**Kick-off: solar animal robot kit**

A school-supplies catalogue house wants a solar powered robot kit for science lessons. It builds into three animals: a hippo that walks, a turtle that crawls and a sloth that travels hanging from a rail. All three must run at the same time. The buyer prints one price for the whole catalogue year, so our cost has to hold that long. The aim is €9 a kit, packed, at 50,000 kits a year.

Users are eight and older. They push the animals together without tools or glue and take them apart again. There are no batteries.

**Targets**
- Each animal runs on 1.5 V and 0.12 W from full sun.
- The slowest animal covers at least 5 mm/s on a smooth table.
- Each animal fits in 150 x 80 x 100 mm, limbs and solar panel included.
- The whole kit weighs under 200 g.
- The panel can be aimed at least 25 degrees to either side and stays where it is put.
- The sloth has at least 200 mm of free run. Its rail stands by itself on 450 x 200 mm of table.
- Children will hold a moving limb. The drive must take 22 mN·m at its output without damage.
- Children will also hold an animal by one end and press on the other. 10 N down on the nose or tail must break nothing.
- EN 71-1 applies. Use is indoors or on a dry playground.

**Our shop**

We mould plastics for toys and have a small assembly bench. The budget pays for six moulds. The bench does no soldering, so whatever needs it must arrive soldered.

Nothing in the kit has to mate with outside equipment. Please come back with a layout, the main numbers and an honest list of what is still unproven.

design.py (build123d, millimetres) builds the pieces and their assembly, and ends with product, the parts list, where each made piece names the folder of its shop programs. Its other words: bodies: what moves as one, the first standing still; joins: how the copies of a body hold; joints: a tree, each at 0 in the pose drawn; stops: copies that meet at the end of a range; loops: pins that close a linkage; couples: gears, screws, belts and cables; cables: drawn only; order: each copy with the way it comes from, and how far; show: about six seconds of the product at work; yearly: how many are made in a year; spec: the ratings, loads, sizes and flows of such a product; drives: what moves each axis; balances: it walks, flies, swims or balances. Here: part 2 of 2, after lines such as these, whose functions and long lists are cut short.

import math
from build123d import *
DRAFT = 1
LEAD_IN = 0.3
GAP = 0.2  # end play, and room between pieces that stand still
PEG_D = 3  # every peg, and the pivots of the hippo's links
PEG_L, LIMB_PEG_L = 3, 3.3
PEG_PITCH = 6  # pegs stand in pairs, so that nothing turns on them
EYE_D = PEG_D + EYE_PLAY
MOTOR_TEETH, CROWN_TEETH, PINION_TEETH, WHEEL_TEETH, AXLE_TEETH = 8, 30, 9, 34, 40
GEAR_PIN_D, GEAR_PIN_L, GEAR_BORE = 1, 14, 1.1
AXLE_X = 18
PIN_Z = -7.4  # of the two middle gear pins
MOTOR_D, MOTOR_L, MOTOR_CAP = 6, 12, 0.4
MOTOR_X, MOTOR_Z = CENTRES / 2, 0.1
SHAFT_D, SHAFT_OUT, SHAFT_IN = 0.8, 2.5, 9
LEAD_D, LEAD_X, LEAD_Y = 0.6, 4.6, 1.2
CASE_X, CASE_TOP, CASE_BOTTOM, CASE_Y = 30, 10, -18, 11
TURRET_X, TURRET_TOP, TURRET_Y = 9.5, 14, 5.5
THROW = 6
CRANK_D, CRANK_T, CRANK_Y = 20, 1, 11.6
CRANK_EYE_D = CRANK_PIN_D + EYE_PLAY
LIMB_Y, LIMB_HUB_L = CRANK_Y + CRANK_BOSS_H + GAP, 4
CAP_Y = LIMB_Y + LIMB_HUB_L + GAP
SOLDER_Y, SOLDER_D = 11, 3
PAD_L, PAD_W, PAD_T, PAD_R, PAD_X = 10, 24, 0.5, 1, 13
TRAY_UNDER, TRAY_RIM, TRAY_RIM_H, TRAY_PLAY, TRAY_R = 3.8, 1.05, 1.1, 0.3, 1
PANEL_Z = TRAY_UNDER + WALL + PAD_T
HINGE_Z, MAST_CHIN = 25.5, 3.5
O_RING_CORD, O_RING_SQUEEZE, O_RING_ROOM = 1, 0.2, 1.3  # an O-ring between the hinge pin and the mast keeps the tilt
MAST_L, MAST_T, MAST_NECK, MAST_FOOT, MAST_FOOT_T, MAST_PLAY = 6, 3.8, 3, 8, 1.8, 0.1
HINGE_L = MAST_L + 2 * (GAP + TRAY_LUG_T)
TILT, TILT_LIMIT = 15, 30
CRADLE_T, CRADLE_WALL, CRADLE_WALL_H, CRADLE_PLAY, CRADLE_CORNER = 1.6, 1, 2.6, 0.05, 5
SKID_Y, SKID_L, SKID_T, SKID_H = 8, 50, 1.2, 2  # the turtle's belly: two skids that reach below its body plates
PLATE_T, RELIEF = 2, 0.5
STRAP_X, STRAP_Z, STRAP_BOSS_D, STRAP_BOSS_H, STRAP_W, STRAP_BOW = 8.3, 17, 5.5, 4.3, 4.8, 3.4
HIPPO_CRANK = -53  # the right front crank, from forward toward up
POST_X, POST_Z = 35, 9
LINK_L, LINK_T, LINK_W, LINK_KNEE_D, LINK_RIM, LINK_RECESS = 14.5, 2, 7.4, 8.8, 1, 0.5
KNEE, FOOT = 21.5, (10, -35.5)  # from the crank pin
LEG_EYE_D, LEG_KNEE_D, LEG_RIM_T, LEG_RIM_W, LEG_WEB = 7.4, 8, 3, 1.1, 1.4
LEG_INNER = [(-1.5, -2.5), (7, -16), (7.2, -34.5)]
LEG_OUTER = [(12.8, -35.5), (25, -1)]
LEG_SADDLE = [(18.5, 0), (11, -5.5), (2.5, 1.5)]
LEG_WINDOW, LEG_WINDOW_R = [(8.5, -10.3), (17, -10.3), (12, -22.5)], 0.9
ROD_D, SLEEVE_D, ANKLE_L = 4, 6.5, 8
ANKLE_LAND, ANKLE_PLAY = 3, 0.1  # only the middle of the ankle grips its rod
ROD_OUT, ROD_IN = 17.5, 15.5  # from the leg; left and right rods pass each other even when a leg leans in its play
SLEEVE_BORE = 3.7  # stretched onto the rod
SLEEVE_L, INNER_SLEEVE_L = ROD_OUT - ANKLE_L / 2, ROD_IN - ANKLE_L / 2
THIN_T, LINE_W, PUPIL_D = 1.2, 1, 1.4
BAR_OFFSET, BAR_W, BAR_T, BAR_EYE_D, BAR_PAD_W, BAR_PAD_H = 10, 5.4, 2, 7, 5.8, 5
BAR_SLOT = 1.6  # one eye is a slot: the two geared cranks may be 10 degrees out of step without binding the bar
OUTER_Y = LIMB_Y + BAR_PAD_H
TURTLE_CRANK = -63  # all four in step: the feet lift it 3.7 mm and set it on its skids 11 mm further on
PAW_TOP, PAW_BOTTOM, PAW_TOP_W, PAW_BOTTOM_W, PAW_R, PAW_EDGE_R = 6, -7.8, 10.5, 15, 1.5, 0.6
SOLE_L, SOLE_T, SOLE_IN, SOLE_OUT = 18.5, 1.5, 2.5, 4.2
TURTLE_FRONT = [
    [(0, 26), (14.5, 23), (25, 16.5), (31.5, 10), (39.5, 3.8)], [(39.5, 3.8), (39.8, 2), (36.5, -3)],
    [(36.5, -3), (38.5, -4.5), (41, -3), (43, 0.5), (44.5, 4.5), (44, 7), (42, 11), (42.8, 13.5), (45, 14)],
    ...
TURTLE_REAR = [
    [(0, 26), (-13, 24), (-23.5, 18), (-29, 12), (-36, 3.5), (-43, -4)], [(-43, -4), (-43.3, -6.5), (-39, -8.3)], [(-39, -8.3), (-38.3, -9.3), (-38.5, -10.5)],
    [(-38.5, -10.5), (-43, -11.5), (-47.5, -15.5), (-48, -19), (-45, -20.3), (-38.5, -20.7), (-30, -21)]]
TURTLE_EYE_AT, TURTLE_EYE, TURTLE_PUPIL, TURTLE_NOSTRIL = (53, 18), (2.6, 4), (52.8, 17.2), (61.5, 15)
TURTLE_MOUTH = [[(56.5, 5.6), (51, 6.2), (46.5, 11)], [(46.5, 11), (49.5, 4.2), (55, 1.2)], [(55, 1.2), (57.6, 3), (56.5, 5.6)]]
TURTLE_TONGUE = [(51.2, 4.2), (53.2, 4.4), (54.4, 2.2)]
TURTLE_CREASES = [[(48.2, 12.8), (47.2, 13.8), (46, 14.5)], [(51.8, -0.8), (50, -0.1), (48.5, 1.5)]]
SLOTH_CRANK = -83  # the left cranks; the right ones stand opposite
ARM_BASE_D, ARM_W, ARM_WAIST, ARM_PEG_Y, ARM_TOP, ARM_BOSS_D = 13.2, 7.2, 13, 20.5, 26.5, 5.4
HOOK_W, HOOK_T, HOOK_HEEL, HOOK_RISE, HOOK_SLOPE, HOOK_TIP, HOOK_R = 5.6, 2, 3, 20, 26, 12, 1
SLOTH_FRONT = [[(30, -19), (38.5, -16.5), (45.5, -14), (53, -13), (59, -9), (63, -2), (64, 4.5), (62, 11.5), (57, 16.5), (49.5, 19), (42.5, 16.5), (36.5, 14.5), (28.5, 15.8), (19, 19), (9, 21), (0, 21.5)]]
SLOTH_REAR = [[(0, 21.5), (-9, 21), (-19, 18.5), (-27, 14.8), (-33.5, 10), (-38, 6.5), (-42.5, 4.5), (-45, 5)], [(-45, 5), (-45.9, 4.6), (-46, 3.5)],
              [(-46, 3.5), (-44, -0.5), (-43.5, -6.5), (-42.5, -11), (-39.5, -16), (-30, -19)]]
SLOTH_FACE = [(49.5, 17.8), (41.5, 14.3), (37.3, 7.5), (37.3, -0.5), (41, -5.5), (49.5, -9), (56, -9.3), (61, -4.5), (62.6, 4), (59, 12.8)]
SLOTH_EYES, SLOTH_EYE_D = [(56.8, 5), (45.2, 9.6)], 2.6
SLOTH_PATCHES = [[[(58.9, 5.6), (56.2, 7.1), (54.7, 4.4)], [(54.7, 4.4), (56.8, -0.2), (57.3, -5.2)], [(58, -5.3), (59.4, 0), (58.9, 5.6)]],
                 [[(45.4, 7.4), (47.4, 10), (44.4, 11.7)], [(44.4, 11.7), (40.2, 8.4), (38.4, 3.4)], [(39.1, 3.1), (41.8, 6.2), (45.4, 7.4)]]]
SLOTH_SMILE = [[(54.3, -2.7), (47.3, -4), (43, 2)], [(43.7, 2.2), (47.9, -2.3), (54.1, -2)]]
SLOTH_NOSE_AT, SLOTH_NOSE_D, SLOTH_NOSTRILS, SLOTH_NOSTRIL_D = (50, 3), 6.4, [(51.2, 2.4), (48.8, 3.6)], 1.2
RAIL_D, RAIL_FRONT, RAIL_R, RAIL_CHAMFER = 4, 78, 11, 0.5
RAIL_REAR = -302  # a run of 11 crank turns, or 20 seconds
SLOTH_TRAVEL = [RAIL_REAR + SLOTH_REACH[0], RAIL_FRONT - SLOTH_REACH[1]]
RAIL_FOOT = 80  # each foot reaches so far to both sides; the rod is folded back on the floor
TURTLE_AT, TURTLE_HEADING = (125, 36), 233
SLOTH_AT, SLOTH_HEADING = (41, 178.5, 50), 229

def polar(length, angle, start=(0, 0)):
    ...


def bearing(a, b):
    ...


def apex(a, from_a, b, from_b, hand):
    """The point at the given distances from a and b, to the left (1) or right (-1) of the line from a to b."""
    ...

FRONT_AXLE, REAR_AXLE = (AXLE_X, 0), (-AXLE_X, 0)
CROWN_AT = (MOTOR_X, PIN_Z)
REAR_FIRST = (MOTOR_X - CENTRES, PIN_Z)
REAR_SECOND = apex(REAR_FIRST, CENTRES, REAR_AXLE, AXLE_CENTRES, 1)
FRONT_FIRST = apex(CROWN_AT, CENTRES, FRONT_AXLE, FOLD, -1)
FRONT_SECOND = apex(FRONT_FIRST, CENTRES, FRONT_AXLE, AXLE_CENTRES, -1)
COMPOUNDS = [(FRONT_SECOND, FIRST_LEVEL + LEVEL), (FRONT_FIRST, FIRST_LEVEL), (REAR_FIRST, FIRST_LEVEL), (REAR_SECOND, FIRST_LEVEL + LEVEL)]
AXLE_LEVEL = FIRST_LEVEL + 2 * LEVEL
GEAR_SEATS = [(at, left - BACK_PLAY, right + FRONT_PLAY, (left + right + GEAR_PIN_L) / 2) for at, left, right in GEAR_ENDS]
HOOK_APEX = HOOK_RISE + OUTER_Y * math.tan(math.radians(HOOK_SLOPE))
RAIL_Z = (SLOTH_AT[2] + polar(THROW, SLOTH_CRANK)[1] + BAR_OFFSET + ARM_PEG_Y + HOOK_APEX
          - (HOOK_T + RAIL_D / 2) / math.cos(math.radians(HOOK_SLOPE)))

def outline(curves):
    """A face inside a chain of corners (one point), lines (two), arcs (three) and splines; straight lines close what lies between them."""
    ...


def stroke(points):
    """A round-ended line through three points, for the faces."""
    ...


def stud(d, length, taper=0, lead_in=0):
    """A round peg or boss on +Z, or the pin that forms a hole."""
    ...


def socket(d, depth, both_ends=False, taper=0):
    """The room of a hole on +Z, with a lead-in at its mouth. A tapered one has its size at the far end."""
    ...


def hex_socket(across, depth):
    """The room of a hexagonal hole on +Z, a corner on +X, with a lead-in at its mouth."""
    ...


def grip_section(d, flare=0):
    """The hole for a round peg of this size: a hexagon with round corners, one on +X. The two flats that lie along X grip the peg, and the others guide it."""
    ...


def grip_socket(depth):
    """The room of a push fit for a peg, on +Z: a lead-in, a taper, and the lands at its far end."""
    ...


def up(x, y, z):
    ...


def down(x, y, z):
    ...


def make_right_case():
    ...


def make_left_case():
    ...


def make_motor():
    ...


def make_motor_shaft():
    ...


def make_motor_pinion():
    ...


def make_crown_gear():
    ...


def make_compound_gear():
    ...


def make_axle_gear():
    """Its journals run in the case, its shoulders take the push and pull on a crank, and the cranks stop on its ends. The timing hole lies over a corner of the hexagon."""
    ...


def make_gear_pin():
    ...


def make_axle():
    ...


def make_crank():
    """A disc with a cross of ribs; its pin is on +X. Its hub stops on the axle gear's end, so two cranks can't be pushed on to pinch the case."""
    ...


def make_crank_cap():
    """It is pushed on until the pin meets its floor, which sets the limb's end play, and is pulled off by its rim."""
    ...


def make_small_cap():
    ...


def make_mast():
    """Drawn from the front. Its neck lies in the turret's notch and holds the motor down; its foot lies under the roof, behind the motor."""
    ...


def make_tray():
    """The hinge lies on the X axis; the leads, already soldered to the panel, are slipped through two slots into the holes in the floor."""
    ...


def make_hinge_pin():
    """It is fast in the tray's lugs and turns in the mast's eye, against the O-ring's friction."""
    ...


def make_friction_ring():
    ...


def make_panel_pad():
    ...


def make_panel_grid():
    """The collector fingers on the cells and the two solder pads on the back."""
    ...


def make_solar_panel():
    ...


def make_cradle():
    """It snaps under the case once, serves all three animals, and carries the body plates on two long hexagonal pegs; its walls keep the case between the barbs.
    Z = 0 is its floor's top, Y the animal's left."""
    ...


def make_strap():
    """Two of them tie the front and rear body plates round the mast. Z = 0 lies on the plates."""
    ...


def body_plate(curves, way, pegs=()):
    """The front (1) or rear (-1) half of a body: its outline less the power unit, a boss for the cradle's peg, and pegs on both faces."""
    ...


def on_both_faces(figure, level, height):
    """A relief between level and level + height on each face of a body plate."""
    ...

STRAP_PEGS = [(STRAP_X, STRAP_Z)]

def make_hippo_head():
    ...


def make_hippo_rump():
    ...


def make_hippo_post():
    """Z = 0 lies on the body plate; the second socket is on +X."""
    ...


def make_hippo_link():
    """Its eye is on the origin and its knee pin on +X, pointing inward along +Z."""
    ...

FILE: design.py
def make_hippo_leg():
    """Alike on both faces, so that one mould gives all four. The crank eye is on the origin and the knee on +X."""
    shape = outline([LEG_INNER, LEG_OUTER, LEG_SADDLE])
    with BuildSketch() as field:
        add(shape)
        offset(amount=-LEG_RIM_W, kind=Kind.INTERSECTION)
    with BuildPart() as leg:
        extrude(shape, LEG_RIM_T / 2, both=True)
        add(on_both_faces(field.sketch, LEG_WEB / 2, LEG_RIM_T), mode=Mode.SUBTRACT)
        with BuildSketch() as window:
            Polygon(*reversed(LEG_WINDOW), align=None)
            fillet(window.vertices(), LEG_WINDOW_R)
        extrude(amount=LEG_RIM_T, both=True, mode=Mode.SUBTRACT)
        for at, d, length in (((0, 0), LEG_EYE_D, LIMB_HUB_L), ((KNEE, 0), LEG_KNEE_D, LIMB_HUB_L), (FOOT, SLEEVE_D, ANKLE_L)):
            with Locations(up(*at, 0), down(*at, 0)):
                add(stud(d, length / 2, DRAFT))
        for x, d in ((0, CRANK_EYE_D), (KNEE, EYE_D)):
            with Locations((x, 0, -LIMB_HUB_L / 2)):
                add(socket(d, LIMB_HUB_L, both_ends=True), mode=Mode.SUBTRACT)
        with Locations(up(*FOOT, -ANKLE_L / 2), down(*FOOT, ANKLE_L / 2)):
            add(hex_socket(ROD_D + ANKLE_PLAY, (ANKLE_L - ANKLE_LAND) / 2), mode=Mode.SUBTRACT)
        extrude(Pos(*FOOT) * grip_section(ROD_D), ANKLE_LAND / 2, both=True, mode=Mode.SUBTRACT)
    return leg.part


def make_foot_rod():
    with BuildPart() as rod:
        Cylinder(ROD_D / 2, ROD_OUT + ROD_IN)
        chamfer(rod.edges().filter_by(GeomType.CIRCLE), LEAD_IN)
    return rod.part


def sleeve(length):
    with BuildPart() as tube:
        Cylinder(SLEEVE_D / 2, length)
        Hole(SLEEVE_BORE / 2)
    return tube.part


def make_foot_sleeve():
    return sleeve(SLEEVE_L)


def make_inner_sleeve():
    return sleeve(INNER_SLEEVE_L)


# Turtle and sloth

def make_side_bar():
    """It rides on both crank pins of one side and keeps two feet, or two arms, upright. Its round eye is on +X."""
    with BuildPart() as bar:
        with BuildSketch():
            with Locations((0, BAR_OFFSET)):
                Rectangle(2 * AXLE_X, BAR_W)
            with Locations(FRONT_AXLE, REAR_AXLE):
                Rectangle(BAR_W, BAR_OFFSET, align=(Align.CENTER, Align.MIN))
        extrude(amount=BAR_T, taper=DRAFT)
        with BuildSketch():
            with Locations((AXLE_X, BAR_OFFSET), (-AXLE_X, BAR_OFFSET)):
                SlotCenterToCenter(PEG_PITCH, BAR_PAD_W)
        extrude(amount=BAR_PAD_H, taper=DRAFT)
        with BuildSketch():
            with Locations(FRONT_AXLE):
                Circle(BAR_EYE_D / 2)
            with Locations(REAR_AXLE):
                SlotCenterToCenter(BAR_SLOT, BAR_EYE_D)
        extrude(amount=LIMB_HUB_L, taper=DRAFT)
        with Locations(FRONT_AXLE):
            add(socket(CRANK_EYE_D, LIMB_HUB_L, taper=DRAFT / 2), mode=Mode.SUBTRACT)
        mouth = CRANK_EYE_D + 2 * LIMB_HUB_L * math.tan(math.radians(DRAFT / 2))
        for z, width in ((0, mouth + 2 * LEAD_IN), (LEAD_IN, mouth), (LIMB_HUB_L, CRANK_EYE_D)):
            with BuildSketch(Plane.XY.offset(z)):
                with Locations(REAR_AXLE):
                    SlotCenterToCenter(BAR_SLOT, width)
        loft(ruled=True, mode=Mode.SUBTRACT)
        with Locations(down(AXLE_X, BAR_OFFSET, BAR_PAD_H), down(-AXLE_X, BAR_OFFSET, BAR_PAD_H)), GridLocations(PEG_PITCH, 0, 2, 1):
            add(grip_socket(LIMB_PEG_L + GAP), mode=Mode.SUBTRACT)
    return bar.part


def make_turtle_head():
    with BuildSketch() as sunk:
        add(outline(TURTLE_MOUTH))
        add(stroke(TURTLE_TONGUE), mode=Mode.SUBTRACT)
        for crease in TURTLE_CREASES:
            add(stroke(crease))
        with Locations(TURTLE_EYE_AT):
            Ellipse(*TURTLE_EYE)
        with Locations(TURTLE_PUPIL):
            Circle(PUPIL_D * 0.75, mode=Mode.SUBTRACT)
        with Locations(TURTLE_NOSTRIL):
            Circle(PUPIL_D / 2)
    with BuildPart() as head:
        add(body_plate(TURTLE_FRONT, 1, STRAP_PEGS))
        add(on_both_faces(sunk.sketch, PLATE_T / 2 - RELIEF, RELIEF), mode=Mode.SUBTRACT)
    return head.part


def make_turtle_tail():
    return body_plate(TURTLE_REAR, -1, STRAP_PEGS)


def make_turtle_foot():
    """Its two pegs point inward from Z = 0."""
    with BuildPart() as foot:
        with BuildSketch() as flare:
            Polygon((-PAW_BOTTOM_W / 2, PAW_BOTTOM - SOLE_T / 2), (PAW_BOTTOM_W / 2, PAW_BOTTOM - SOLE_T / 2), (PAW_TOP_W / 2, PAW_TOP), (-PAW_TOP_W / 2, PAW_TOP), align=None)
            fillet(flare.vertices().group_by(Axis.Y)[-1], PAW_R)
        extrude(amount=PLATE_T, taper=DRAFT)
        fillet(foot.edges().group_by(Axis.Z)[-1].sort_by(Axis.Y)[1:], PAW_EDGE_R)
        with BuildSketch() as sole:
            with Locations((0, PAW_BOTTOM - SOLE_T / 2)):
                RectangleRounded(SOLE_L, SOLE_T, 0.5)
        extrude(amount=SOLE_OUT, taper=DRAFT)
        extrude(sole.sketch, -SOLE_IN)
        with Locations(down(0, 0, 0)), GridLocations(PEG_PITCH, 0, 2, 1):
            add(stud(PEG_D, LIMB_PEG_L, lead_in=LEAD_IN))
    return foot.part


def make_sloth_head():
    with BuildSketch() as face:
        with BuildLine():
            Spline(SLOTH_FACE, periodic=True)
        make_face()
        for hollow in (SLOTH_SMILE, *SLOTH_PATCHES):
            add(outline(hollow), mode=Mode.SUBTRACT)
    with BuildSketch() as raised:
        with Locations(*SLOTH_EYES):
            Circle(SLOTH_EYE_D / 2)
        with Locations(SLOTH_NOSE_AT):
            Circle(SLOTH_NOSE_D / 2)
        with Locations(*SLOTH_NOSTRILS):
            Circle(SLOTH_NOSTRIL_D / 2, mode=Mode.SUBTRACT)
    with BuildPart() as head:
        add(body_plate([SLOTH_FRONT[0][::-1]], 1, STRAP_PEGS))
        add(on_both_faces(face.sketch, PLATE_T / 2, RELIEF))
        add(on_both_faces(raised.sketch, PLATE_T / 2, 2 * RELIEF))
    return head.part


def make_sloth_tail():
    return body_plate(SLOTH_REAR, -1, STRAP_PEGS)


def make_sloth_arm():
    """Its two pegs point inward from Z = 0; the hook is pegged into the two holes at its top."""
    shoulder, half = polar(ARM_BASE_D / 2, 22), ARM_W / 2
    flank = [shoulder, (half + 0.7, ARM_WAIST / 2 + 1.5), (half, ARM_WAIST)]
    with BuildPart() as arm:
        extrude(outline([flank, [(half, ARM_TOP), (0, ARM_TOP + half), (-half, ARM_TOP)], [(-x, y) for x, y in reversed(flank)],
                         [(-shoulder[0], shoulder[1]), (0, -ARM_BASE_D / 2), shoulder]]), PLATE_T)
        with Locations((0, ARM_PEG_Y), (0, ARM_PEG_Y + PEG_PITCH)):
            add(stud(ARM_BOSS_D, LIMB_PEG_L, DRAFT))
            add(grip_socket(LIMB_PEG_L), rotation=(0, 0, 90), mode=Mode.SUBTRACT)
        with Locations(down(0, 0, 0)), GridLocations(PEG_PITCH, 0, 2, 1):
            add(stud(PEG_D, LIMB_PEG_L, lead_in=LEAD_IN))
    return arm.part


def make_sloth_hook():
    """Drawn from the front: the lower peg points along +X from the origin, and the ridge lies over the rail."""
    slope = math.tan(math.radians(HOOK_SLOPE))
    under = HOOK_APEX - HOOK_T / math.cos(math.radians(HOOK_SLOPE))
    tip = -OUTER_Y - HOOK_TIP
    bends = [((0, HOOK_RISE), HOOK_R + HOOK_T), ((-OUTER_Y, HOOK_APEX), HOOK_R + HOOK_T), ((-OUTER_Y, under), HOOK_R), ((-HOOK_T, under - (OUTER_Y - HOOK_T) * slope), HOOK_R)]
    with BuildPart() as hook:
        with BuildSketch() as strip:
            Polygon((0, -HOOK_HEEL), bends[0][0], bends[1][0], (tip, HOOK_APEX - HOOK_TIP * slope), (tip, under - HOOK_TIP * slope), bends[2][0], bends[3][0], (-HOOK_T, -HOOK_HEEL), align=None)
            for at, radius in bends:
                fillet(strip.vertices().sort_by_distance((*at, 0))[0], radius)
        extrude(amount=HOOK_W / 2, both=True)
        ends = hook.edges().group_by(Axis.X)[0].filter_by(Axis.Y) + hook.edges().group_by(Axis.Y)[0].filter_by(Axis.X)
        fillet(ends, 0.4 * HOOK_W)
        with Locations(Location((0, 0, 0), (0, 90, 0)), Location((0, PEG_PITCH, 0), (0, 90, 0))):
            add(stud(PEG_D, LIMB_PEG_L, lead_in=LEAD_IN))
    return hook.part


def make_rail():
    """It stands on Z = 0, with its run along X."""
    low, fold = RAIL_D / 2, RAIL_FOOT - RAIL_R
    front, rear = RAIL_FRONT - 2 * RAIL_R, RAIL_REAR + 2 * RAIL_R
    with BuildPart() as rail:
        with BuildLine() as path:
            Line((front, RAIL_FOOT, low), (front, -fold, low))
            ThreePointArc((front, -fold, low), (front + RAIL_R, -RAIL_FOOT, low), (RAIL_FRONT, -fold, low))
            FilletPolyline((RAIL_FRONT, -fold, low), (RAIL_FRONT, 0, low), (RAIL_FRONT, 0, RAIL_Z),
                           (RAIL_REAR, 0, RAIL_Z), (RAIL_REAR, 0, low), (RAIL_REAR, fold, low), radius=RAIL_R)
            ThreePointArc((RAIL_REAR, fold, low), (rear - RAIL_R, RAIL_FOOT, low), (rear, fold, low))
            Line((rear, fold, low), (rear, -RAIL_FOOT, low))
        with BuildSketch(Plane((front, RAIL_FOOT, low), z_dir=(0, -1, 0))):
            Circle(RAIL_D / 2)
        sweep(path=path.line)
        chamfer([end.outer_wire().edge() for end in rail.faces().filter_by(GeomType.PLANE)], RAIL_CHAMFER)
    return rail.part



RIGHT, LEFT = -1, 1
CORNERS = [(side, end) for side in (RIGHT, LEFT) for end in (1, -1)]  # right front, right rear, left front, left rear


def across(at, y=0, facing=RIGHT, angle=0):
    """Places a piece drawn in side view: its Z toward that side, its X at an angle from forward toward up."""
    dx, dz = polar(1, angle)
    return Plane((at[0], y, at[1]), x_dir=(dx, 0, dz), z_dir=(0, facing, 0)).location


def upright(at, y, facing, flip=1):
    """The same for a piece whose Y stays up (1) or down (-1) on either side."""
    return across(at, y, facing, 0 if facing * flip == RIGHT else 180)


def meshed(at, angle, teeth, other, other_teeth):
    """The angle at which the gear on other has a gap for this gear's tooth."""
    line = bearing(at, other)
    return line + 180 - (180 - (line - angle) * teeth) / other_teeth


def timed(front, rear):
    """The angles of the four compound gears, the crown and the motor, for both axles at the given angles."""
    front_second = meshed(FRONT_AXLE, front, AXLE_TEETH, FRONT_SECOND, PINION_TEETH)
    front_first = meshed(FRONT_SECOND, front_second, WHEEL_TEETH, FRONT_FIRST, PINION_TEETH)
    crown = meshed(FRONT_FIRST, front_first, WHEEL_TEETH, CROWN_AT, PINION_TEETH)
    step, choices = 360 / WHEEL_TEETH, []
    for j in range(WHEEL_TEETH):  # the rear gears are drawn on the teeth that leave the least error between the axles
        first = meshed(CROWN_AT, crown, PINION_TEETH, REAR_FIRST, WHEEL_TEETH) + j * step
        for k in range(WHEEL_TEETH):
            second = meshed(REAR_FIRST, first, PINION_TEETH, REAR_SECOND, WHEEL_TEETH) + k * step
            choices.append((abs(math.remainder(meshed(REAR_SECOND, second, PINION_TEETH, REAR_AXLE, AXLE_TEETH) - rear, 360 / AXLE_TEETH)), first, second))
    motor = 90 - (180 + (90 - crown) * CROWN_TEETH) / MOTOR_TEETH
    return [front_second, front_first, *min(choices)[1:]], crown, motor


def crank_pin(end, angle):
    return polar(THROW, angle, (end * AXLE_X, 0))


def four_bar(end, angle):
    """Crank pin, knee, post and foot of a hippo's leg."""
    pin, post = crank_pin(end, angle), (end * POST_X, POST_Z)
    knee = apex(pin, KNEE, post, LINK_L, -end)
    along = bearing(pin, knee)
    return pin, knee, post, polar(FOOT[1], along + 90 * end, polar(FOOT[0], along, pin))


class Animal:
    """One build: where it stands, the angles of its four cranks and the tilt of its panel."""

    def __init__(self, name, place, cranks, tilt):
        self.name, self.place, self.cranks, self.tilt, self.body = name, place, cranks, tilt, f"{name} body"
        self.gears, self.crown, self.motor = timed(*cranks[:2])
        self.hinge = place * Location((0, 0, HINGE_Z), (tilt, 0, 0))

    def point(self, x, y, z):
        return list((self.place * Pos(x, y, z)).position)

    def way(self, x, y, z):
        return list(Vector(self.point(x, y, z)) - self.place.position)


# The hippo steps with diagonal pairs and stands on its right front and left rear feet.
HIPPO_CRANKS = [HIPPO_CRANK, HIPPO_CRANK + 180, HIPPO_CRANK + 180, HIPPO_CRANK]
LEGS = [(side, end, *four_bar(end, angle)) for (side, end), angle in zip(CORNERS, HIPPO_CRANKS)]
HIPPO_PITCH = bearing(LEGS[3][-1], LEGS[0][-1])
HIPPO_Z = SLEEVE_D / 2 - (Rot(0, HIPPO_PITCH, 0) * across(LEGS[0][-1])).position.Z
TURTLE_Z = BAR_OFFSET - PAW_BOTTOM + SOLE_T - polar(THROW, TURTLE_CRANK)[1]
HIPPO = Animal("hippo", Location((0, 0, HIPPO_Z), (0, HIPPO_PITCH, 0)), HIPPO_CRANKS, TILT)
TURTLE = Animal("turtle", Location((*TURTLE_AT, TURTLE_Z), (0, 0, TURTLE_HEADING)), [TURTLE_CRANK] * 4, -TILT)
SLOTH = Animal("sloth", Location(SLOTH_AT, (0, 0, SLOTH_HEADING)), [SLOTH_CRANK + 180] * 2 + [SLOTH_CRANK] * 2, -TILT)
ANIMALS = [HIPPO, TURTLE, SLOTH]
BAR_FLIP = {TURTLE: -1, SLOTH: 1}  # the turtle's bars hang down, the sloth's stand up
LEG_Y = LIMB_Y + LIMB_HUB_L / 2


def pins_of(animal, rise=0):
    """Each side, with the point that lies rise above its crank pin, for the four corners."""
    return [(side, polar(rise, 90, crank_pin(end, angle))) for (side, end), angle in zip(CORNERS, animal.cranks)]


if __name__ == "__main__":
    right_case, left_case, mast, cradle, strap = make_right_case(), make_left_case(), make_mast(), make_cradle(), make_strap()
    motor, motor_shaft, motor_pinion, gear_pin = make_motor(), make_motor_shaft(), make_motor_pinion(), make_gear_pin()
    crown_gear, compound_gear, axle_gear, axle = make_crown_gear(), make_compound_gear(), make_axle_gear(), make_axle()
    crank, crank_cap, small_cap, hinge_pin = make_crank(), make_crank_cap(), make_small_cap(), make_hinge_pin()
    friction_ring, inner_sleeve = make_friction_ring(), make_inner_sleeve()
    tray, panel_pad, solar_panel, panel_grid = make_tray(), make_panel_pad(), make_solar_panel(), make_panel_grid()
    hippo_post, hippo_link, hippo_leg, foot_rod, foot_sleeve = make_hippo_post(), make_hippo_link(), make_hippo_leg(), make_foot_rod(), make_foot_sleeve()
    side_bar, turtle_foot, sloth_arm, sloth_hook = make_side_bar(), make_turtle_foot(), make_sloth_arm(), make_sloth_hook()
    centre = across((0, 0))

    assembly = Compound(children=[
        *[a.place * centre * left_case for a in ANIMALS],  # Left case
        *[a.place * centre * right_case for a in ANIMALS],  # Right case
        *[a.place * across(at, GEAR_PIN_L - pin_end) * gear_pin for a in ANIMALS for at, _, _, pin_end in GEAR_SEATS],  # Gear pin
        *[a.place * Pos(MOTOR_X, 0, MOTOR_Z) * motor for a in ANIMALS],  # Motor
        *[a.place * Pos(MOTOR_X, 0, MOTOR_Z) * motor_shaft for a in ANIMALS],  # Motor shaft
        *[a.place * Location((MOTOR_X, 0, MOTOR_Z - SHAFT_OUT), (0, 0, a.motor)) * motor_pinion for a in ANIMALS],  # Motor pinion
        *[a.place * across(CROWN_AT, angle=a.crown) * crown_gear for a in ANIMALS],  # Crown gear
        *[a.place * across(at, -level, angle=angle) * compound_gear for a in ANIMALS for (at, level), angle in zip(COMPOUNDS, a.gears)],  # Compound gear
        *[a.place * across(at, angle=angle) * axle for a in ANIMALS for at, angle in zip((FRONT_AXLE, REAR_AXLE), a.cranks)],  # Axle
        *[a.place * across(at, -AXLE_LEVEL, angle=angle) * axle_gear for a in ANIMALS for at, angle in zip((FRONT_AXLE, REAR_AXLE), a.cranks)],  # Axle gear
        *[a.place * across((end * AXLE_X, 0), side * CRANK_Y, side, angle) * crank for a in ANIMALS for (side, end), angle in zip(CORNERS, a.cranks)],  # Crank
        *[a.place * across(pin, side * CAP_Y, side) * crank_cap for a in ANIMALS for side, pin in pins_of(a)],  # Crank cap
        *[a.place * Plane.YZ.location * mast for a in ANIMALS],  # Mast
        *[a.hinge * Location(((O_RING_ROOM - MAST_L) / 2, 0, 0), (0, 90, 0)) * friction_ring for a in ANIMALS],  # Friction ring
        *[a.hinge * tray for a in ANIMALS],  # Tray
        *[a.hinge * Pos(x, 0, PANEL_Z - PAD_T) * panel_pad for a in ANIMALS for x in (PAD_X, -PAD_X)],  # Panel pad
        *[a.hinge * Pos(0, 0, PANEL_Z) * solar_panel for a in ANIMALS],  # Solar panel
        *[a.hinge * Pos(0, 0, PANEL_Z) * panel_grid for a in ANIMALS],  # Solar panel grid
        *[a.hinge * Location((-HINGE_L / 2, 0, 0), (0, 90, 0)) * hinge_pin for a in ANIMALS],  # Hinge pin
        *[a.place * Pos(0, 0, CASE_BOTTOM) * cradle for a in ANIMALS],  # Cradle
        *[a.place * upright((0, STRAP_Z), side * PLATE_T / 2, side) * strap for a in ANIMALS for side in (RIGHT, LEFT)],  # Strap
        HIPPO.place * centre * make_hippo_head(),  # Hippo head-1
        HIPPO.place * centre * make_hippo_rump(),  # Hippo rump-1
        *[HIPPO.place * across(post, side * PLATE_T / 2, side, -90) * hippo_post for side, end, pin, knee, post, foot in LEGS],  # Hippo post
        *[HIPPO.place * across(pin, side * LEG_Y, -end, bearing(pin, knee)) * hippo_leg for side, end, pin, knee, post, foot in LEGS],  # Hippo leg
        *[HIPPO.place * across(post, side * CAP_Y, -side, bearing(post, knee)) * hippo_link for side, end, pin, knee, post, foot in LEGS],  # Hippo link
        *[HIPPO.place * across(knee, side * (LIMB_Y - GAP), -side) * small_cap for side, end, pin, knee, post, foot in LEGS],  # Small cap
        *[HIPPO.place * across(post, side * (CAP_Y + LINK_T + GAP), side) * small_cap for side, end, pin, knee, post, foot in LEGS],  # Small cap
        *[HIPPO.place * across(foot, side * (LEG_Y + (ROD_OUT - ROD_IN) / 2)) * foot_rod for side, end, pin, knee, post, foot in LEGS],  # Foot rod
        *[HIPPO.place * across(foot, side * (LEG_Y + ROD_OUT - SLEEVE_L / 2)) * foot_sleeve for side, end, pin, knee, post, foot in LEGS],  # Foot sleeve
        *[HIPPO.place * across(foot, side * (LEG_Y - ROD_IN + INNER_SLEEVE_L / 2)) * inner_sleeve for side, end, pin, knee, post, foot in LEGS],  # Inner sleeve
        TURTLE.place * centre * make_turtle_head(),  # Turtle head-1
        TURTLE.place * centre * make_turtle_tail(),  # Turtle tail-1
        *[a.place * upright(polar(THROW, angle), side * LIMB_Y, side, flip) * side_bar for a, flip in BAR_FLIP.items() for side, angle in zip((RIGHT, LEFT), a.cranks[::2])],  # Side bar
        *[TURTLE.place * upright(at, side * OUTER_Y, side) * turtle_foot for side, at in pins_of(TURTLE, -BAR_OFFSET)],  # Turtle foot
        SLOTH.place * centre * make_sloth_head(),  # Sloth head-1
        SLOTH.place * centre * make_sloth_tail(),  # Sloth tail-1
        *[SLOTH.place * upright(at, side * OUTER_Y, side) * sloth_arm for side, at in pins_of(SLOTH, BAR_OFFSET)],  # Sloth arm
        *[SLOTH.place * upright(at, side * OUTER_Y, side) * Rot(0, -90, 0) * sloth_hook for side, at in pins_of(SLOTH, BAR_OFFSET + ARM_PEG_Y)],  # Sloth hook
        Location(SLOTH_AT[:2], (0, 0, SLOTH_HEADING)) * make_rail(),  # Rail-1
    ])


# Product

CLEAR, ORANGE, WHITE = "clear", "#e8501a plastic", "white plastic"
SMOKE, FROSTED, LIGHT, GREY, DARK = "#585050 clear plastic", "#d6d1d0 frosted plastic", "#a8a3a1 plastic", "#6f6d68 plastic", "#403c3b plastic"
MOTOR = "coreless DC motor 6 x 12, shaft 0.8, 1.2 V 0.07 A, 12000 rpm"
PANEL = "solar panel 1.5 V 0.12 W, 38 x 30 x 2, epoxy"


def made(material, finish, *names):
    return {name: {"folder": name.lower().replace(" ", "_"), "material": material, "finish": finish} for name in names}


def copies(piece, each, n):
    """The copies of a piece that belong to the n-th user of it, if every user has so many."""
    return [f"{piece}-{each * n + k + 1}" for k in range(each)]


pieces = {
    **made("ABS", CLEAR, "Left case", "Right case", "Mast", "Crank cap"),
    **made("ABS", WHITE, "Tray", "Foot rod"),
    **made("ABS", FROSTED, "Hippo head", "Hippo rump", "Hippo leg", "Turtle head", "Turtle tail", "Sloth head", "Sloth tail"),
    **made("ABS", SMOKE, "Crank"),
    **made("ABS", LIGHT, "Hippo link", "Sloth arm", "Sloth hook"),
    **made("ABS", GREY, "Side bar", "Turtle foot"),
    **made("ABS", DARK, "Hinge pin", "Small cap", "Cradle", "Strap", "Hippo post"),
    **made("acetal (POM)", ORANGE, "Crown gear", "Compound gear", "Axle gear"),
    **made("acetal (POM)", WHITE, "Motor pinion"),
    **made("steel C45", "nickel", "Axle"),
    **made("TPE", "#55584a plastic", "Foot sleeve", "Inner sleeve"),
    **made("foam", "white foam", "Panel pad"),
    **made("aluminium 5052-H32", "aluminium", "Rail"),
    "Gear pin": {"bought": f"ISO2338 {GEAR_PIN_D}x{GEAR_PIN_L}"},
    "Friction ring": {"bought": f"ORING {PEG_D}x{O_RING_CORD}"},
    "Motor": {"bought": MOTOR, "material": "steel, nickel plated", "finish": "nickel", "grams": 1.4},
    "Motor shaft": {"bought": MOTOR, "material": "stainless steel", "finish": "steel", "grams": 0.045},
    "Solar panel": {"bought": PANEL, "material": "fibreglass and epoxy", "finish": "#0c0d0c plastic", "grams": 3.8},
    "Solar panel grid": {"bought": PANEL, "material": "tinned copper", "finish": "tinned", "grams": 0.1},
}

bodies, joints, stops, couples, loops, joins, drives, cables = {"rail": ["Rail-1"]}, [], [], [], [], [], [], []
STAGE, AXLE_STAGE = WHEEL_TEETH / PINION_TEETH, AXLE_TEETH / PINION_TEETH
CRANK_SPEED = 200
TRAIN = ["front second gear", "front first gear", "rear first gear", "rear second gear"]
CORNER_NAMES = ["right front", "right rear", "left front", "left rear"]
PLATES = [["Hippo head-1", "Hippo rump-1"], ["Turtle head-1", "Turtle tail-1"], ["Sloth head-1", "Sloth tail-1"]]


def hinge(animal, name, on, members, at, axis=(0, 1, 0), **more):
    """A body and the hinge that carries it; turning forward about y walks the animal forward."""
    bodies[name] = members
    joints.append({"name": name, "type": "hinge", "on": on, "moves": name, "at": animal.point(*at), "axis": animal.way(*axis), **more})


def step(animal, put, *moves):
    """Puts copies in; the moves lead from their place outward, in the animal's frame."""
    if len(moves) > 1:
        return {"put": put, "path": [animal.way(*move) for move in moves]}
    travel = Vector(moves[0]).length
    return {"put": put, "from": animal.way(*Vector(moves[0]) / travel), "travel": travel}


def group(name, *steps):
    return {"group": name, "steps": list(steps)}


def outward(side, travel=20):
    return 0, side * travel, 0

def power_unit(n, animal):
    """Lists the joints, couples and joins of one power unit with its cradle and body plates, and gives the steps that build it."""
    left, right, can, shaft, pinion, crown, post, dish, panel, grid, pivot, ring, base = (f"{piece}-{n + 1}" for piece in (
        "Left case", "Right case", "Motor", "Motor shaft", "Motor pinion", "Crown gear", "Mast", "Tray", "Solar panel", "Solar panel grid", "Hinge pin", "Friction ring", "Cradle"))
    gears, axles, wheels, pads = copies("Compound gear", 4, n), copies("Axle", 2, n), copies("Axle gear", 2, n), copies("Panel pad", 2, n)
    cranks, caps, who = copies("Crank", 4, n), copies("Crank cap", 4, n), animal.name
    straps = copies("Strap", 2, n)
    bodies[animal.body] = [left, right, can, post, base, *copies("Gear pin", 5, n), *PLATES[n], *straps]
    for k, (end, x) in enumerate((("front", AXLE_X), ("rear", -AXLE_X))):
        hinge(animal, f"{who} {end} cranks", animal.body, [axles[k], wheels[k], *cranks[k::2], *caps[k::2]], (x, 0, 0))
        joins.extend([[member, axles[k], "press"] for member in (wheels[k], *cranks[k::2])])
    for name, gear, (at, level) in zip(TRAIN, gears, COMPOUNDS):
        hinge(animal, f"{who} {name}", animal.body, [gear], (at[0], -level, at[1]))
    hinge(animal, f"{who} crown", animal.body, [crown], (MOTOR_X, 0, PIN_Z))
    hinge(animal, f"{who} rotor", animal.body, [shaft, pinion], (MOTOR_X, 0, MOTOR_Z), (0, 0, -1))
    hinge(animal, f"{who} panel tilt", animal.body, [dish, panel, grid, *pads, pivot, ring], (0, 0, HINGE_Z), (1, 0, 0),
          range=[-TILT_LIMIT - animal.tilt, TILT_LIMIT - animal.tilt], holds_by=[ring, post])
    stops.extend({"joint": f"{who} panel tilt", "at": end, "between": [dish, post]} for end in joints[-1]["range"])
    for follows, drive, ratio, between in (
            (TRAIN[0], "front cranks", -AXLE_STAGE, [gears[0], wheels[0]]), (TRAIN[1], TRAIN[0], -STAGE, [gears[1], gears[0]]),
            ("crown", TRAIN[1], -STAGE, [crown, gears[1]]), ("rotor", "crown", CROWN_TEETH / MOTOR_TEETH, [pinion, crown]),
            (TRAIN[2], "crown", -1 / STAGE, [gears[2], crown]), (TRAIN[3], TRAIN[2], -1 / STAGE, [gears[3], gears[2]]),
            ("rear cranks", TRAIN[3], -1 / AXLE_STAGE, [wheels[1], gears[3]])):
        couples.append({"follows": f"{who} {follows}", "drive": f"{who} {drive}", "ratio": ratio, "between": between})
    # The motor gives 0.056 mN m at 70 mA and 8000 rpm, and 0.074 stalled on the panel's 90 mA; 238 to 1 at 62 % makes 8.2 and 10.9 mN m at 34 rpm.
    # The hippo asks 6 to 7 mN m on a grippy floor, as its feet change over and one skids; the sloth asks 5.8, and has 6.7 in the shade of its rail and hooks.
    drives.append({"joint": f"{who} front cranks", "by": [can, shaft], "rated": 0.0082, "peak": 0.0109, "speed": CRANK_SPEED})
    joins.extend([[pinion, shaft, "press"], [right, left, "press"], [pivot, dish, "press"], [base, right, "snap"], [base, left, "snap"]])
    joins.extend([[pad, other, "glue"] for pad in pads for other in (dish, panel)])
    joins.extend([[plate, base, "press"] for plate in PLATES[n]] + [[cap_copy, crank_copy, "press"] for cap_copy, crank_copy in zip(caps, cranks)])
    from_right, face_up = outward(RIGHT, 35), (0, *polar(10, 90 + animal.tilt))
    steps = [
        group(f"{who} motor", {"put": [can, shaft]}, step(animal, [pinion], (0, 0, -6))),
        group(f"{who} front axle", {"put": [axles[0]]}, step(animal, [wheels[0]], from_right)),
        group(f"{who} rear axle", {"put": [axles[1]]}, step(animal, [wheels[1]], from_right)),
        group(f"{who} panel", {"put": [dish]}, step(animal, pads, face_up), step(animal, [panel, grid], face_up)),
        group(f"{who} mast", {"put": [post]}, step(animal, [ring], (-6, 0, 0))),
        {"put": [left]},
        *[step(animal, put, from_right) for put in (copies("Gear pin", 5, n), [crown], gears[1:3], gears[::3], [f"@{who} front axle"], [f"@{who} rear axle"],
                                                    [f"@{who} motor"], [f"@{who} mast"], [right])],
        step(animal, [base], (0, 0, -15)),
        step(animal, [f"@{who} panel"], face_up),
        step(animal, [pivot], (-30, 0, 0)),
        *[step(animal, [plate], outward(RIGHT, 6), (end * 50, 0, 0)) for plate, end in zip(PLATES[n], (1, -1))]]
    joins.extend([[tie, plate, "press"] for tie in straps for plate in PLATES[n]])
    steps += [step(animal, [tie], outward(side)) for side, tie in zip((RIGHT, LEFT), straps)]
    return steps + [step(animal, cranks[:2], outward(RIGHT)), step(animal, cranks[2:], outward(LEFT))]


def hippo_limbs():
    steps = []
    for k, (side, end, pin, knee, post, foot) in enumerate(LEGS):
        stub, leg, link, rod, crank_end = (f"{piece}-{k + 1}" for piece in ("Hippo post", "Hippo leg", "Hippo link", "Foot rod", "Crank cap"))
        knee_cap, post_cap, sleeves, corner = copies("Small cap", 4, 0)[k], copies("Small cap", 4, 1)[k], [f"Foot sleeve-{k + 1}", f"Inner sleeve-{k + 1}"], CORNER_NAMES[k]
        hinge(HIPPO, f"{corner} leg", f"hippo {corner.split()[1]} cranks", [leg, rod, *sleeves], (pin[0], side * LEG_Y, pin[1]))
        hinge(HIPPO, f"{corner} link", HIPPO.body, [link, knee_cap], (post[0], side * (CAP_Y + LINK_T / 2), post[1]))
        loops.append({"between": [f"{corner} leg", f"{corner} link"], "at": HIPPO.point(knee[0], side * LEG_Y, knee[1]), "axis": HIPPO.way(0, 1, 0)})
        bodies[HIPPO.body] += [stub, post_cap]
        joins.extend([[stub, PLATES[0][k % 2], "press"], [post_cap, stub, "press"], [knee_cap, link, "press"], *[[piece, rod, "press"] for piece in (leg, *sleeves)]])
        steps += [
            group(f"{corner} limb", {"put": [leg]}, step(HIPPO, [rod], outward(side, 30)), step(HIPPO, sleeves[:1], outward(side)), step(HIPPO, sleeves[1:], outward(-side)),
                  step(HIPPO, [link], outward(side)), step(HIPPO, [knee_cap], outward(-side))),
            step(HIPPO, [stub], outward(side, 30)), step(HIPPO, [f"@{corner} limb"], outward(side, 40)), step(HIPPO, [crank_end, post_cap], outward(side))]
    return steps


def side_frame(n, animal, side, limbs):
    """One side bar with the two feet or arms on it; it hangs on one crank pin by its round eye, and the other pin runs in its slot."""
    k = (side + 1) // 2
    bar, name = copies("Side bar", 2, n - 1)[k], f"{animal.name} {CORNER_NAMES[2 * k].split()[0]} bar"
    pins = [(f"{animal.name} {end} cranks", (x, side * LEG_Y, z)) for end, (_, (x, z)) in zip(("front", "rear"), pins_of(animal)[2 * k:])]
    (eye_crank, eye_at), (slot_crank, slot_at) = pins if side * BAR_FLIP[animal] == RIGHT else pins[::-1]
    members = [copies(piece, 2, k) for piece in limbs]
    hinge(animal, name, eye_crank, [bar, *sum(members, [])], eye_at)
    loops.append({"between": [name, slot_crank], "type": "slot", "at": animal.point(*slot_at), "axis": animal.way(0, 1, 0), "along": animal.way(1, 0, 0)})
    joins.extend([[limb, bar, "press"] for limb in members[0]])
    steps = [step(animal, [bar], outward(side)), step(animal, copies("Crank cap", 2, 2 * n + k), outward(side))]
    if len(members) == 1:
        return steps + [step(animal, members[0], outward(side))]
    for arm, hook in zip(*members):
        joins.append([hook, arm, "press"])
        steps += [group(f"hooked {arm}", {"put": [arm]}, step(animal, [hook], outward(-side))), step(animal, [f"@hooked {arm}"], outward(side, 45))]
    return steps


def footholds(animal, turn):
    """Forward and up of what may carry an animal, from its middle, when its cranks have turned on so far. The lowest one carries."""
    angles = [angle - turn for angle in animal.cranks]
    if animal is HIPPO:
        feet = [four_bar(end, angle)[-1] for (_, end), angle in zip(CORNERS, angles)]
        return [((a[0] + b[0]) / 2, (a[1] + b[1]) / 2) for a, b in (feet[::3], feet[1:3])]
    if animal is TURTLE:
        return [polar(THROW, angles[0], (0, PAW_BOTTOM - SOLE_T - BAR_OFFSET)), (0, CASE_BOTTOM - CRADLE_T - SKID_H)]
    return [polar(THROW, angle) for angle in angles[::2]]


def advance(animal, turn):
    """How far its cranks take an animal in so many degrees."""
    strides = [min(zip(footholds(animal, k), footholds(animal, k + 1)), key=lambda hold: hold[0][1]) for k in range(turn)]
    return sum(before[0] - after[0] for before, after in strides)


SHOW_TURN, SHOW_STEP = 840, 60
RUNS = {animal: advance(animal, SHOW_TURN) for animal in ANIMALS}
joints += [{"name": f"{a.name} travel", "type": "slide", "on": "rail", "moves": a.body, "at": list(a.place.position), "axis": [*polar(1, heading), 0], "range": [-RUNS[a], 0], "loose": True}
           for a, heading in ((HIPPO, 0), (TURTLE, TURTLE_HEADING))]
joints.append({"name": "sloth travel", "type": "slide", "on": "rail", "moves": SLOTH.body, "at": SLOTH.point(0, 0, RAIL_Z - SLOTH_AT[2]), "axis": SLOTH.way(1, 0, 0),
               "range": SLOTH_TRAVEL, "lifts_off": True})

# The power unit is built at the works, from a motor and a panel that come soldered to their two leads. The left case lies on a jig, whose two pins time the axle gears.
# The steps leave out the jig, the grease, and laying the leads into the slots of case and tray
# The sloth is hung on the rail by its left arms; its right arms then go on over the rail.
order = [
    group("hippo", *power_unit(0, HIPPO), *hippo_limbs()),
    group("turtle", *power_unit(1, TURTLE), *side_frame(1, TURTLE, RIGHT, ["Turtle foot"]), *side_frame(1, TURTLE, LEFT, ["Turtle foot"])),
    group("sloth", *power_unit(2, SLOTH), *side_frame(2, SLOTH, LEFT, ["Sloth arm", "Sloth hook"])),
    {"put": ["Rail-1"]},
    step(SLOTH, ["@sloth"], (0, 0, 7), outward(LEFT, 45)),
    *side_frame(2, SLOTH, RIGHT, ["Sloth arm", "Sloth hook"]),
    step(HIPPO, ["@hippo"], (0, 0, 110)),
    step(TURTLE, ["@turtle"], (0, 0, 110)),
]

# Each animal has one supply rail: its solar panel, 1.5 V and 80 mA in full sun; it gives 90 mA at most, so a stalled motor stays cool.
# The red lead runs from the panel's plus pad to the motor through the right slot in the turret's roof, the black one back through the left.
# There is no switch, driver, brake or sensor: shade stops the animal. The loops give the slack for the panel's tilt.
RED_LOOPS = [[((3.5, -12, 12), (-0.4, -1, -0.2)), ((-3, -15.5, 9.5), (-1, 0, 0)), ((-9, -15.5, 17), (0, 0, 1)), ((-2.5, -11.5, 23), (1, 0.6, 0.7))],
             [((7, -10, 12), (1, -0.4, 0)), ((12.5, -10, 17), (0, 0, 1)), ((3.5, -10.5, 26.5), (-1, 0, 0.6))],
             [((8.5, -9.5, 13), (1, -0.2, 0.3)), ((17.5, -9, 23.5), (0, 0, 1)), ((5, -10.5, 27.5), (-1, 0, 0))]]
BLACK_LOOPS = [[((7, 10, 12.5), (1, 0.4, 0.2)), ((11.5, 10, 18), (0, 0, 1)), ((3.5, 10.5, 26.5), (-1, 0, 0.6))],
               [((4, 12, 11.5), (0, 1, -0.4)), ((8, 15, 8.5), (1, 0, 0)), ((12, 14.5, 14), (0, -0.1, 1)), ((3.5, 11, 22), (-1, -0.4, 0.4))],
               [((4, 10, 12), (0, 1, 0)), ((7, 13, 13), (1, 0, 0.6)), ((8.5, 12, 19), (-0.3, -0.2, 1)), ((3, 10.5, 23.5), (-1, -0.3, 0.5))]]


def lead(animal, side, loop, finish):
    cap_z = MOTOR_Z + MOTOR_L - MOTOR_CAP
    slot_z = cap_z + 3 * LEAD_D
    fixed = [((LEAD_X, side * LEAD_Y, cap_z), (0, 0, 1)), ((LEAD_X, side * (LEAD_Y + slot_z - cap_z), slot_z), (0, side, 0)),
             ((LEAD_X, side * (TURRET_Y + 1), slot_z), (0, side, 0)), *loop]
    normal = animal.way(0, *polar(1, 90 + animal.tilt))
    return {"d": LEAD_D, "finish": finish, "through": [[animal.body, animal.point(*at), animal.way(*Vector(way).normalized())] for at, way in fixed]
            + [[f"{animal.name} panel tilt", list((animal.hinge * Pos(0, side * SOLDER_Y, z)).position), normal] for z in (TRAY_UNDER - 1, PANEL_Z)]}


for build, red, black in zip(ANIMALS, RED_LOOPS, BLACK_LOOPS):
    cables += [lead(build, RIGHT, red, "red plastic"), lead(build, LEFT, black, "black plastic")]


def walked(turn):
    return {name: value for a in ANIMALS for name, value in ((f"{a.name} front cranks", turn), (f"{a.name} travel", advance(a, turn) - RUNS[a]))}


product = {
    "name": "Solar power animal robot toy kit, 3 in 1",
    "yearly": 50000,
    "pieces": pieces,
    "bodies": bodies,
    "joins": joins,
    "joints": joints,
    "stops": stops,
    "loops": loops,
    "couples": couples,
    "drives": drives,
    "cables": cables,
    "order": order,
    "balances": True,
    "show": [{"move": {f"{a.name} panel tilt": math.copysign(TILT_LIMIT, -a.tilt) for a in ANIMALS}, "seconds": 0.8},
             {"move": {**walked(0), **{f"{a.name} panel tilt": 0 for a in ANIMALS}}, "seconds": 1},
             *[{"move": walked(turn + SHOW_STEP), "seconds": SHOW_STEP / CRANK_SPEED, "steady": True} for turn in range(0, SHOW_TURN, SHOW_STEP)]],
    # The mass is an estimate: hippo 50 g, turtle 41 g, sloth 46 g and rail 36 g. Volts and watts are those of one animal.
    "spec": {"grams": 173, "volts": 1.5, "watts": 0.12, "use": "toy",
             "loads": [{"joint": drive["joint"], "newton_metres": 0.022} for drive in drives]},  # a finger on a crank: twice the stall torque
}
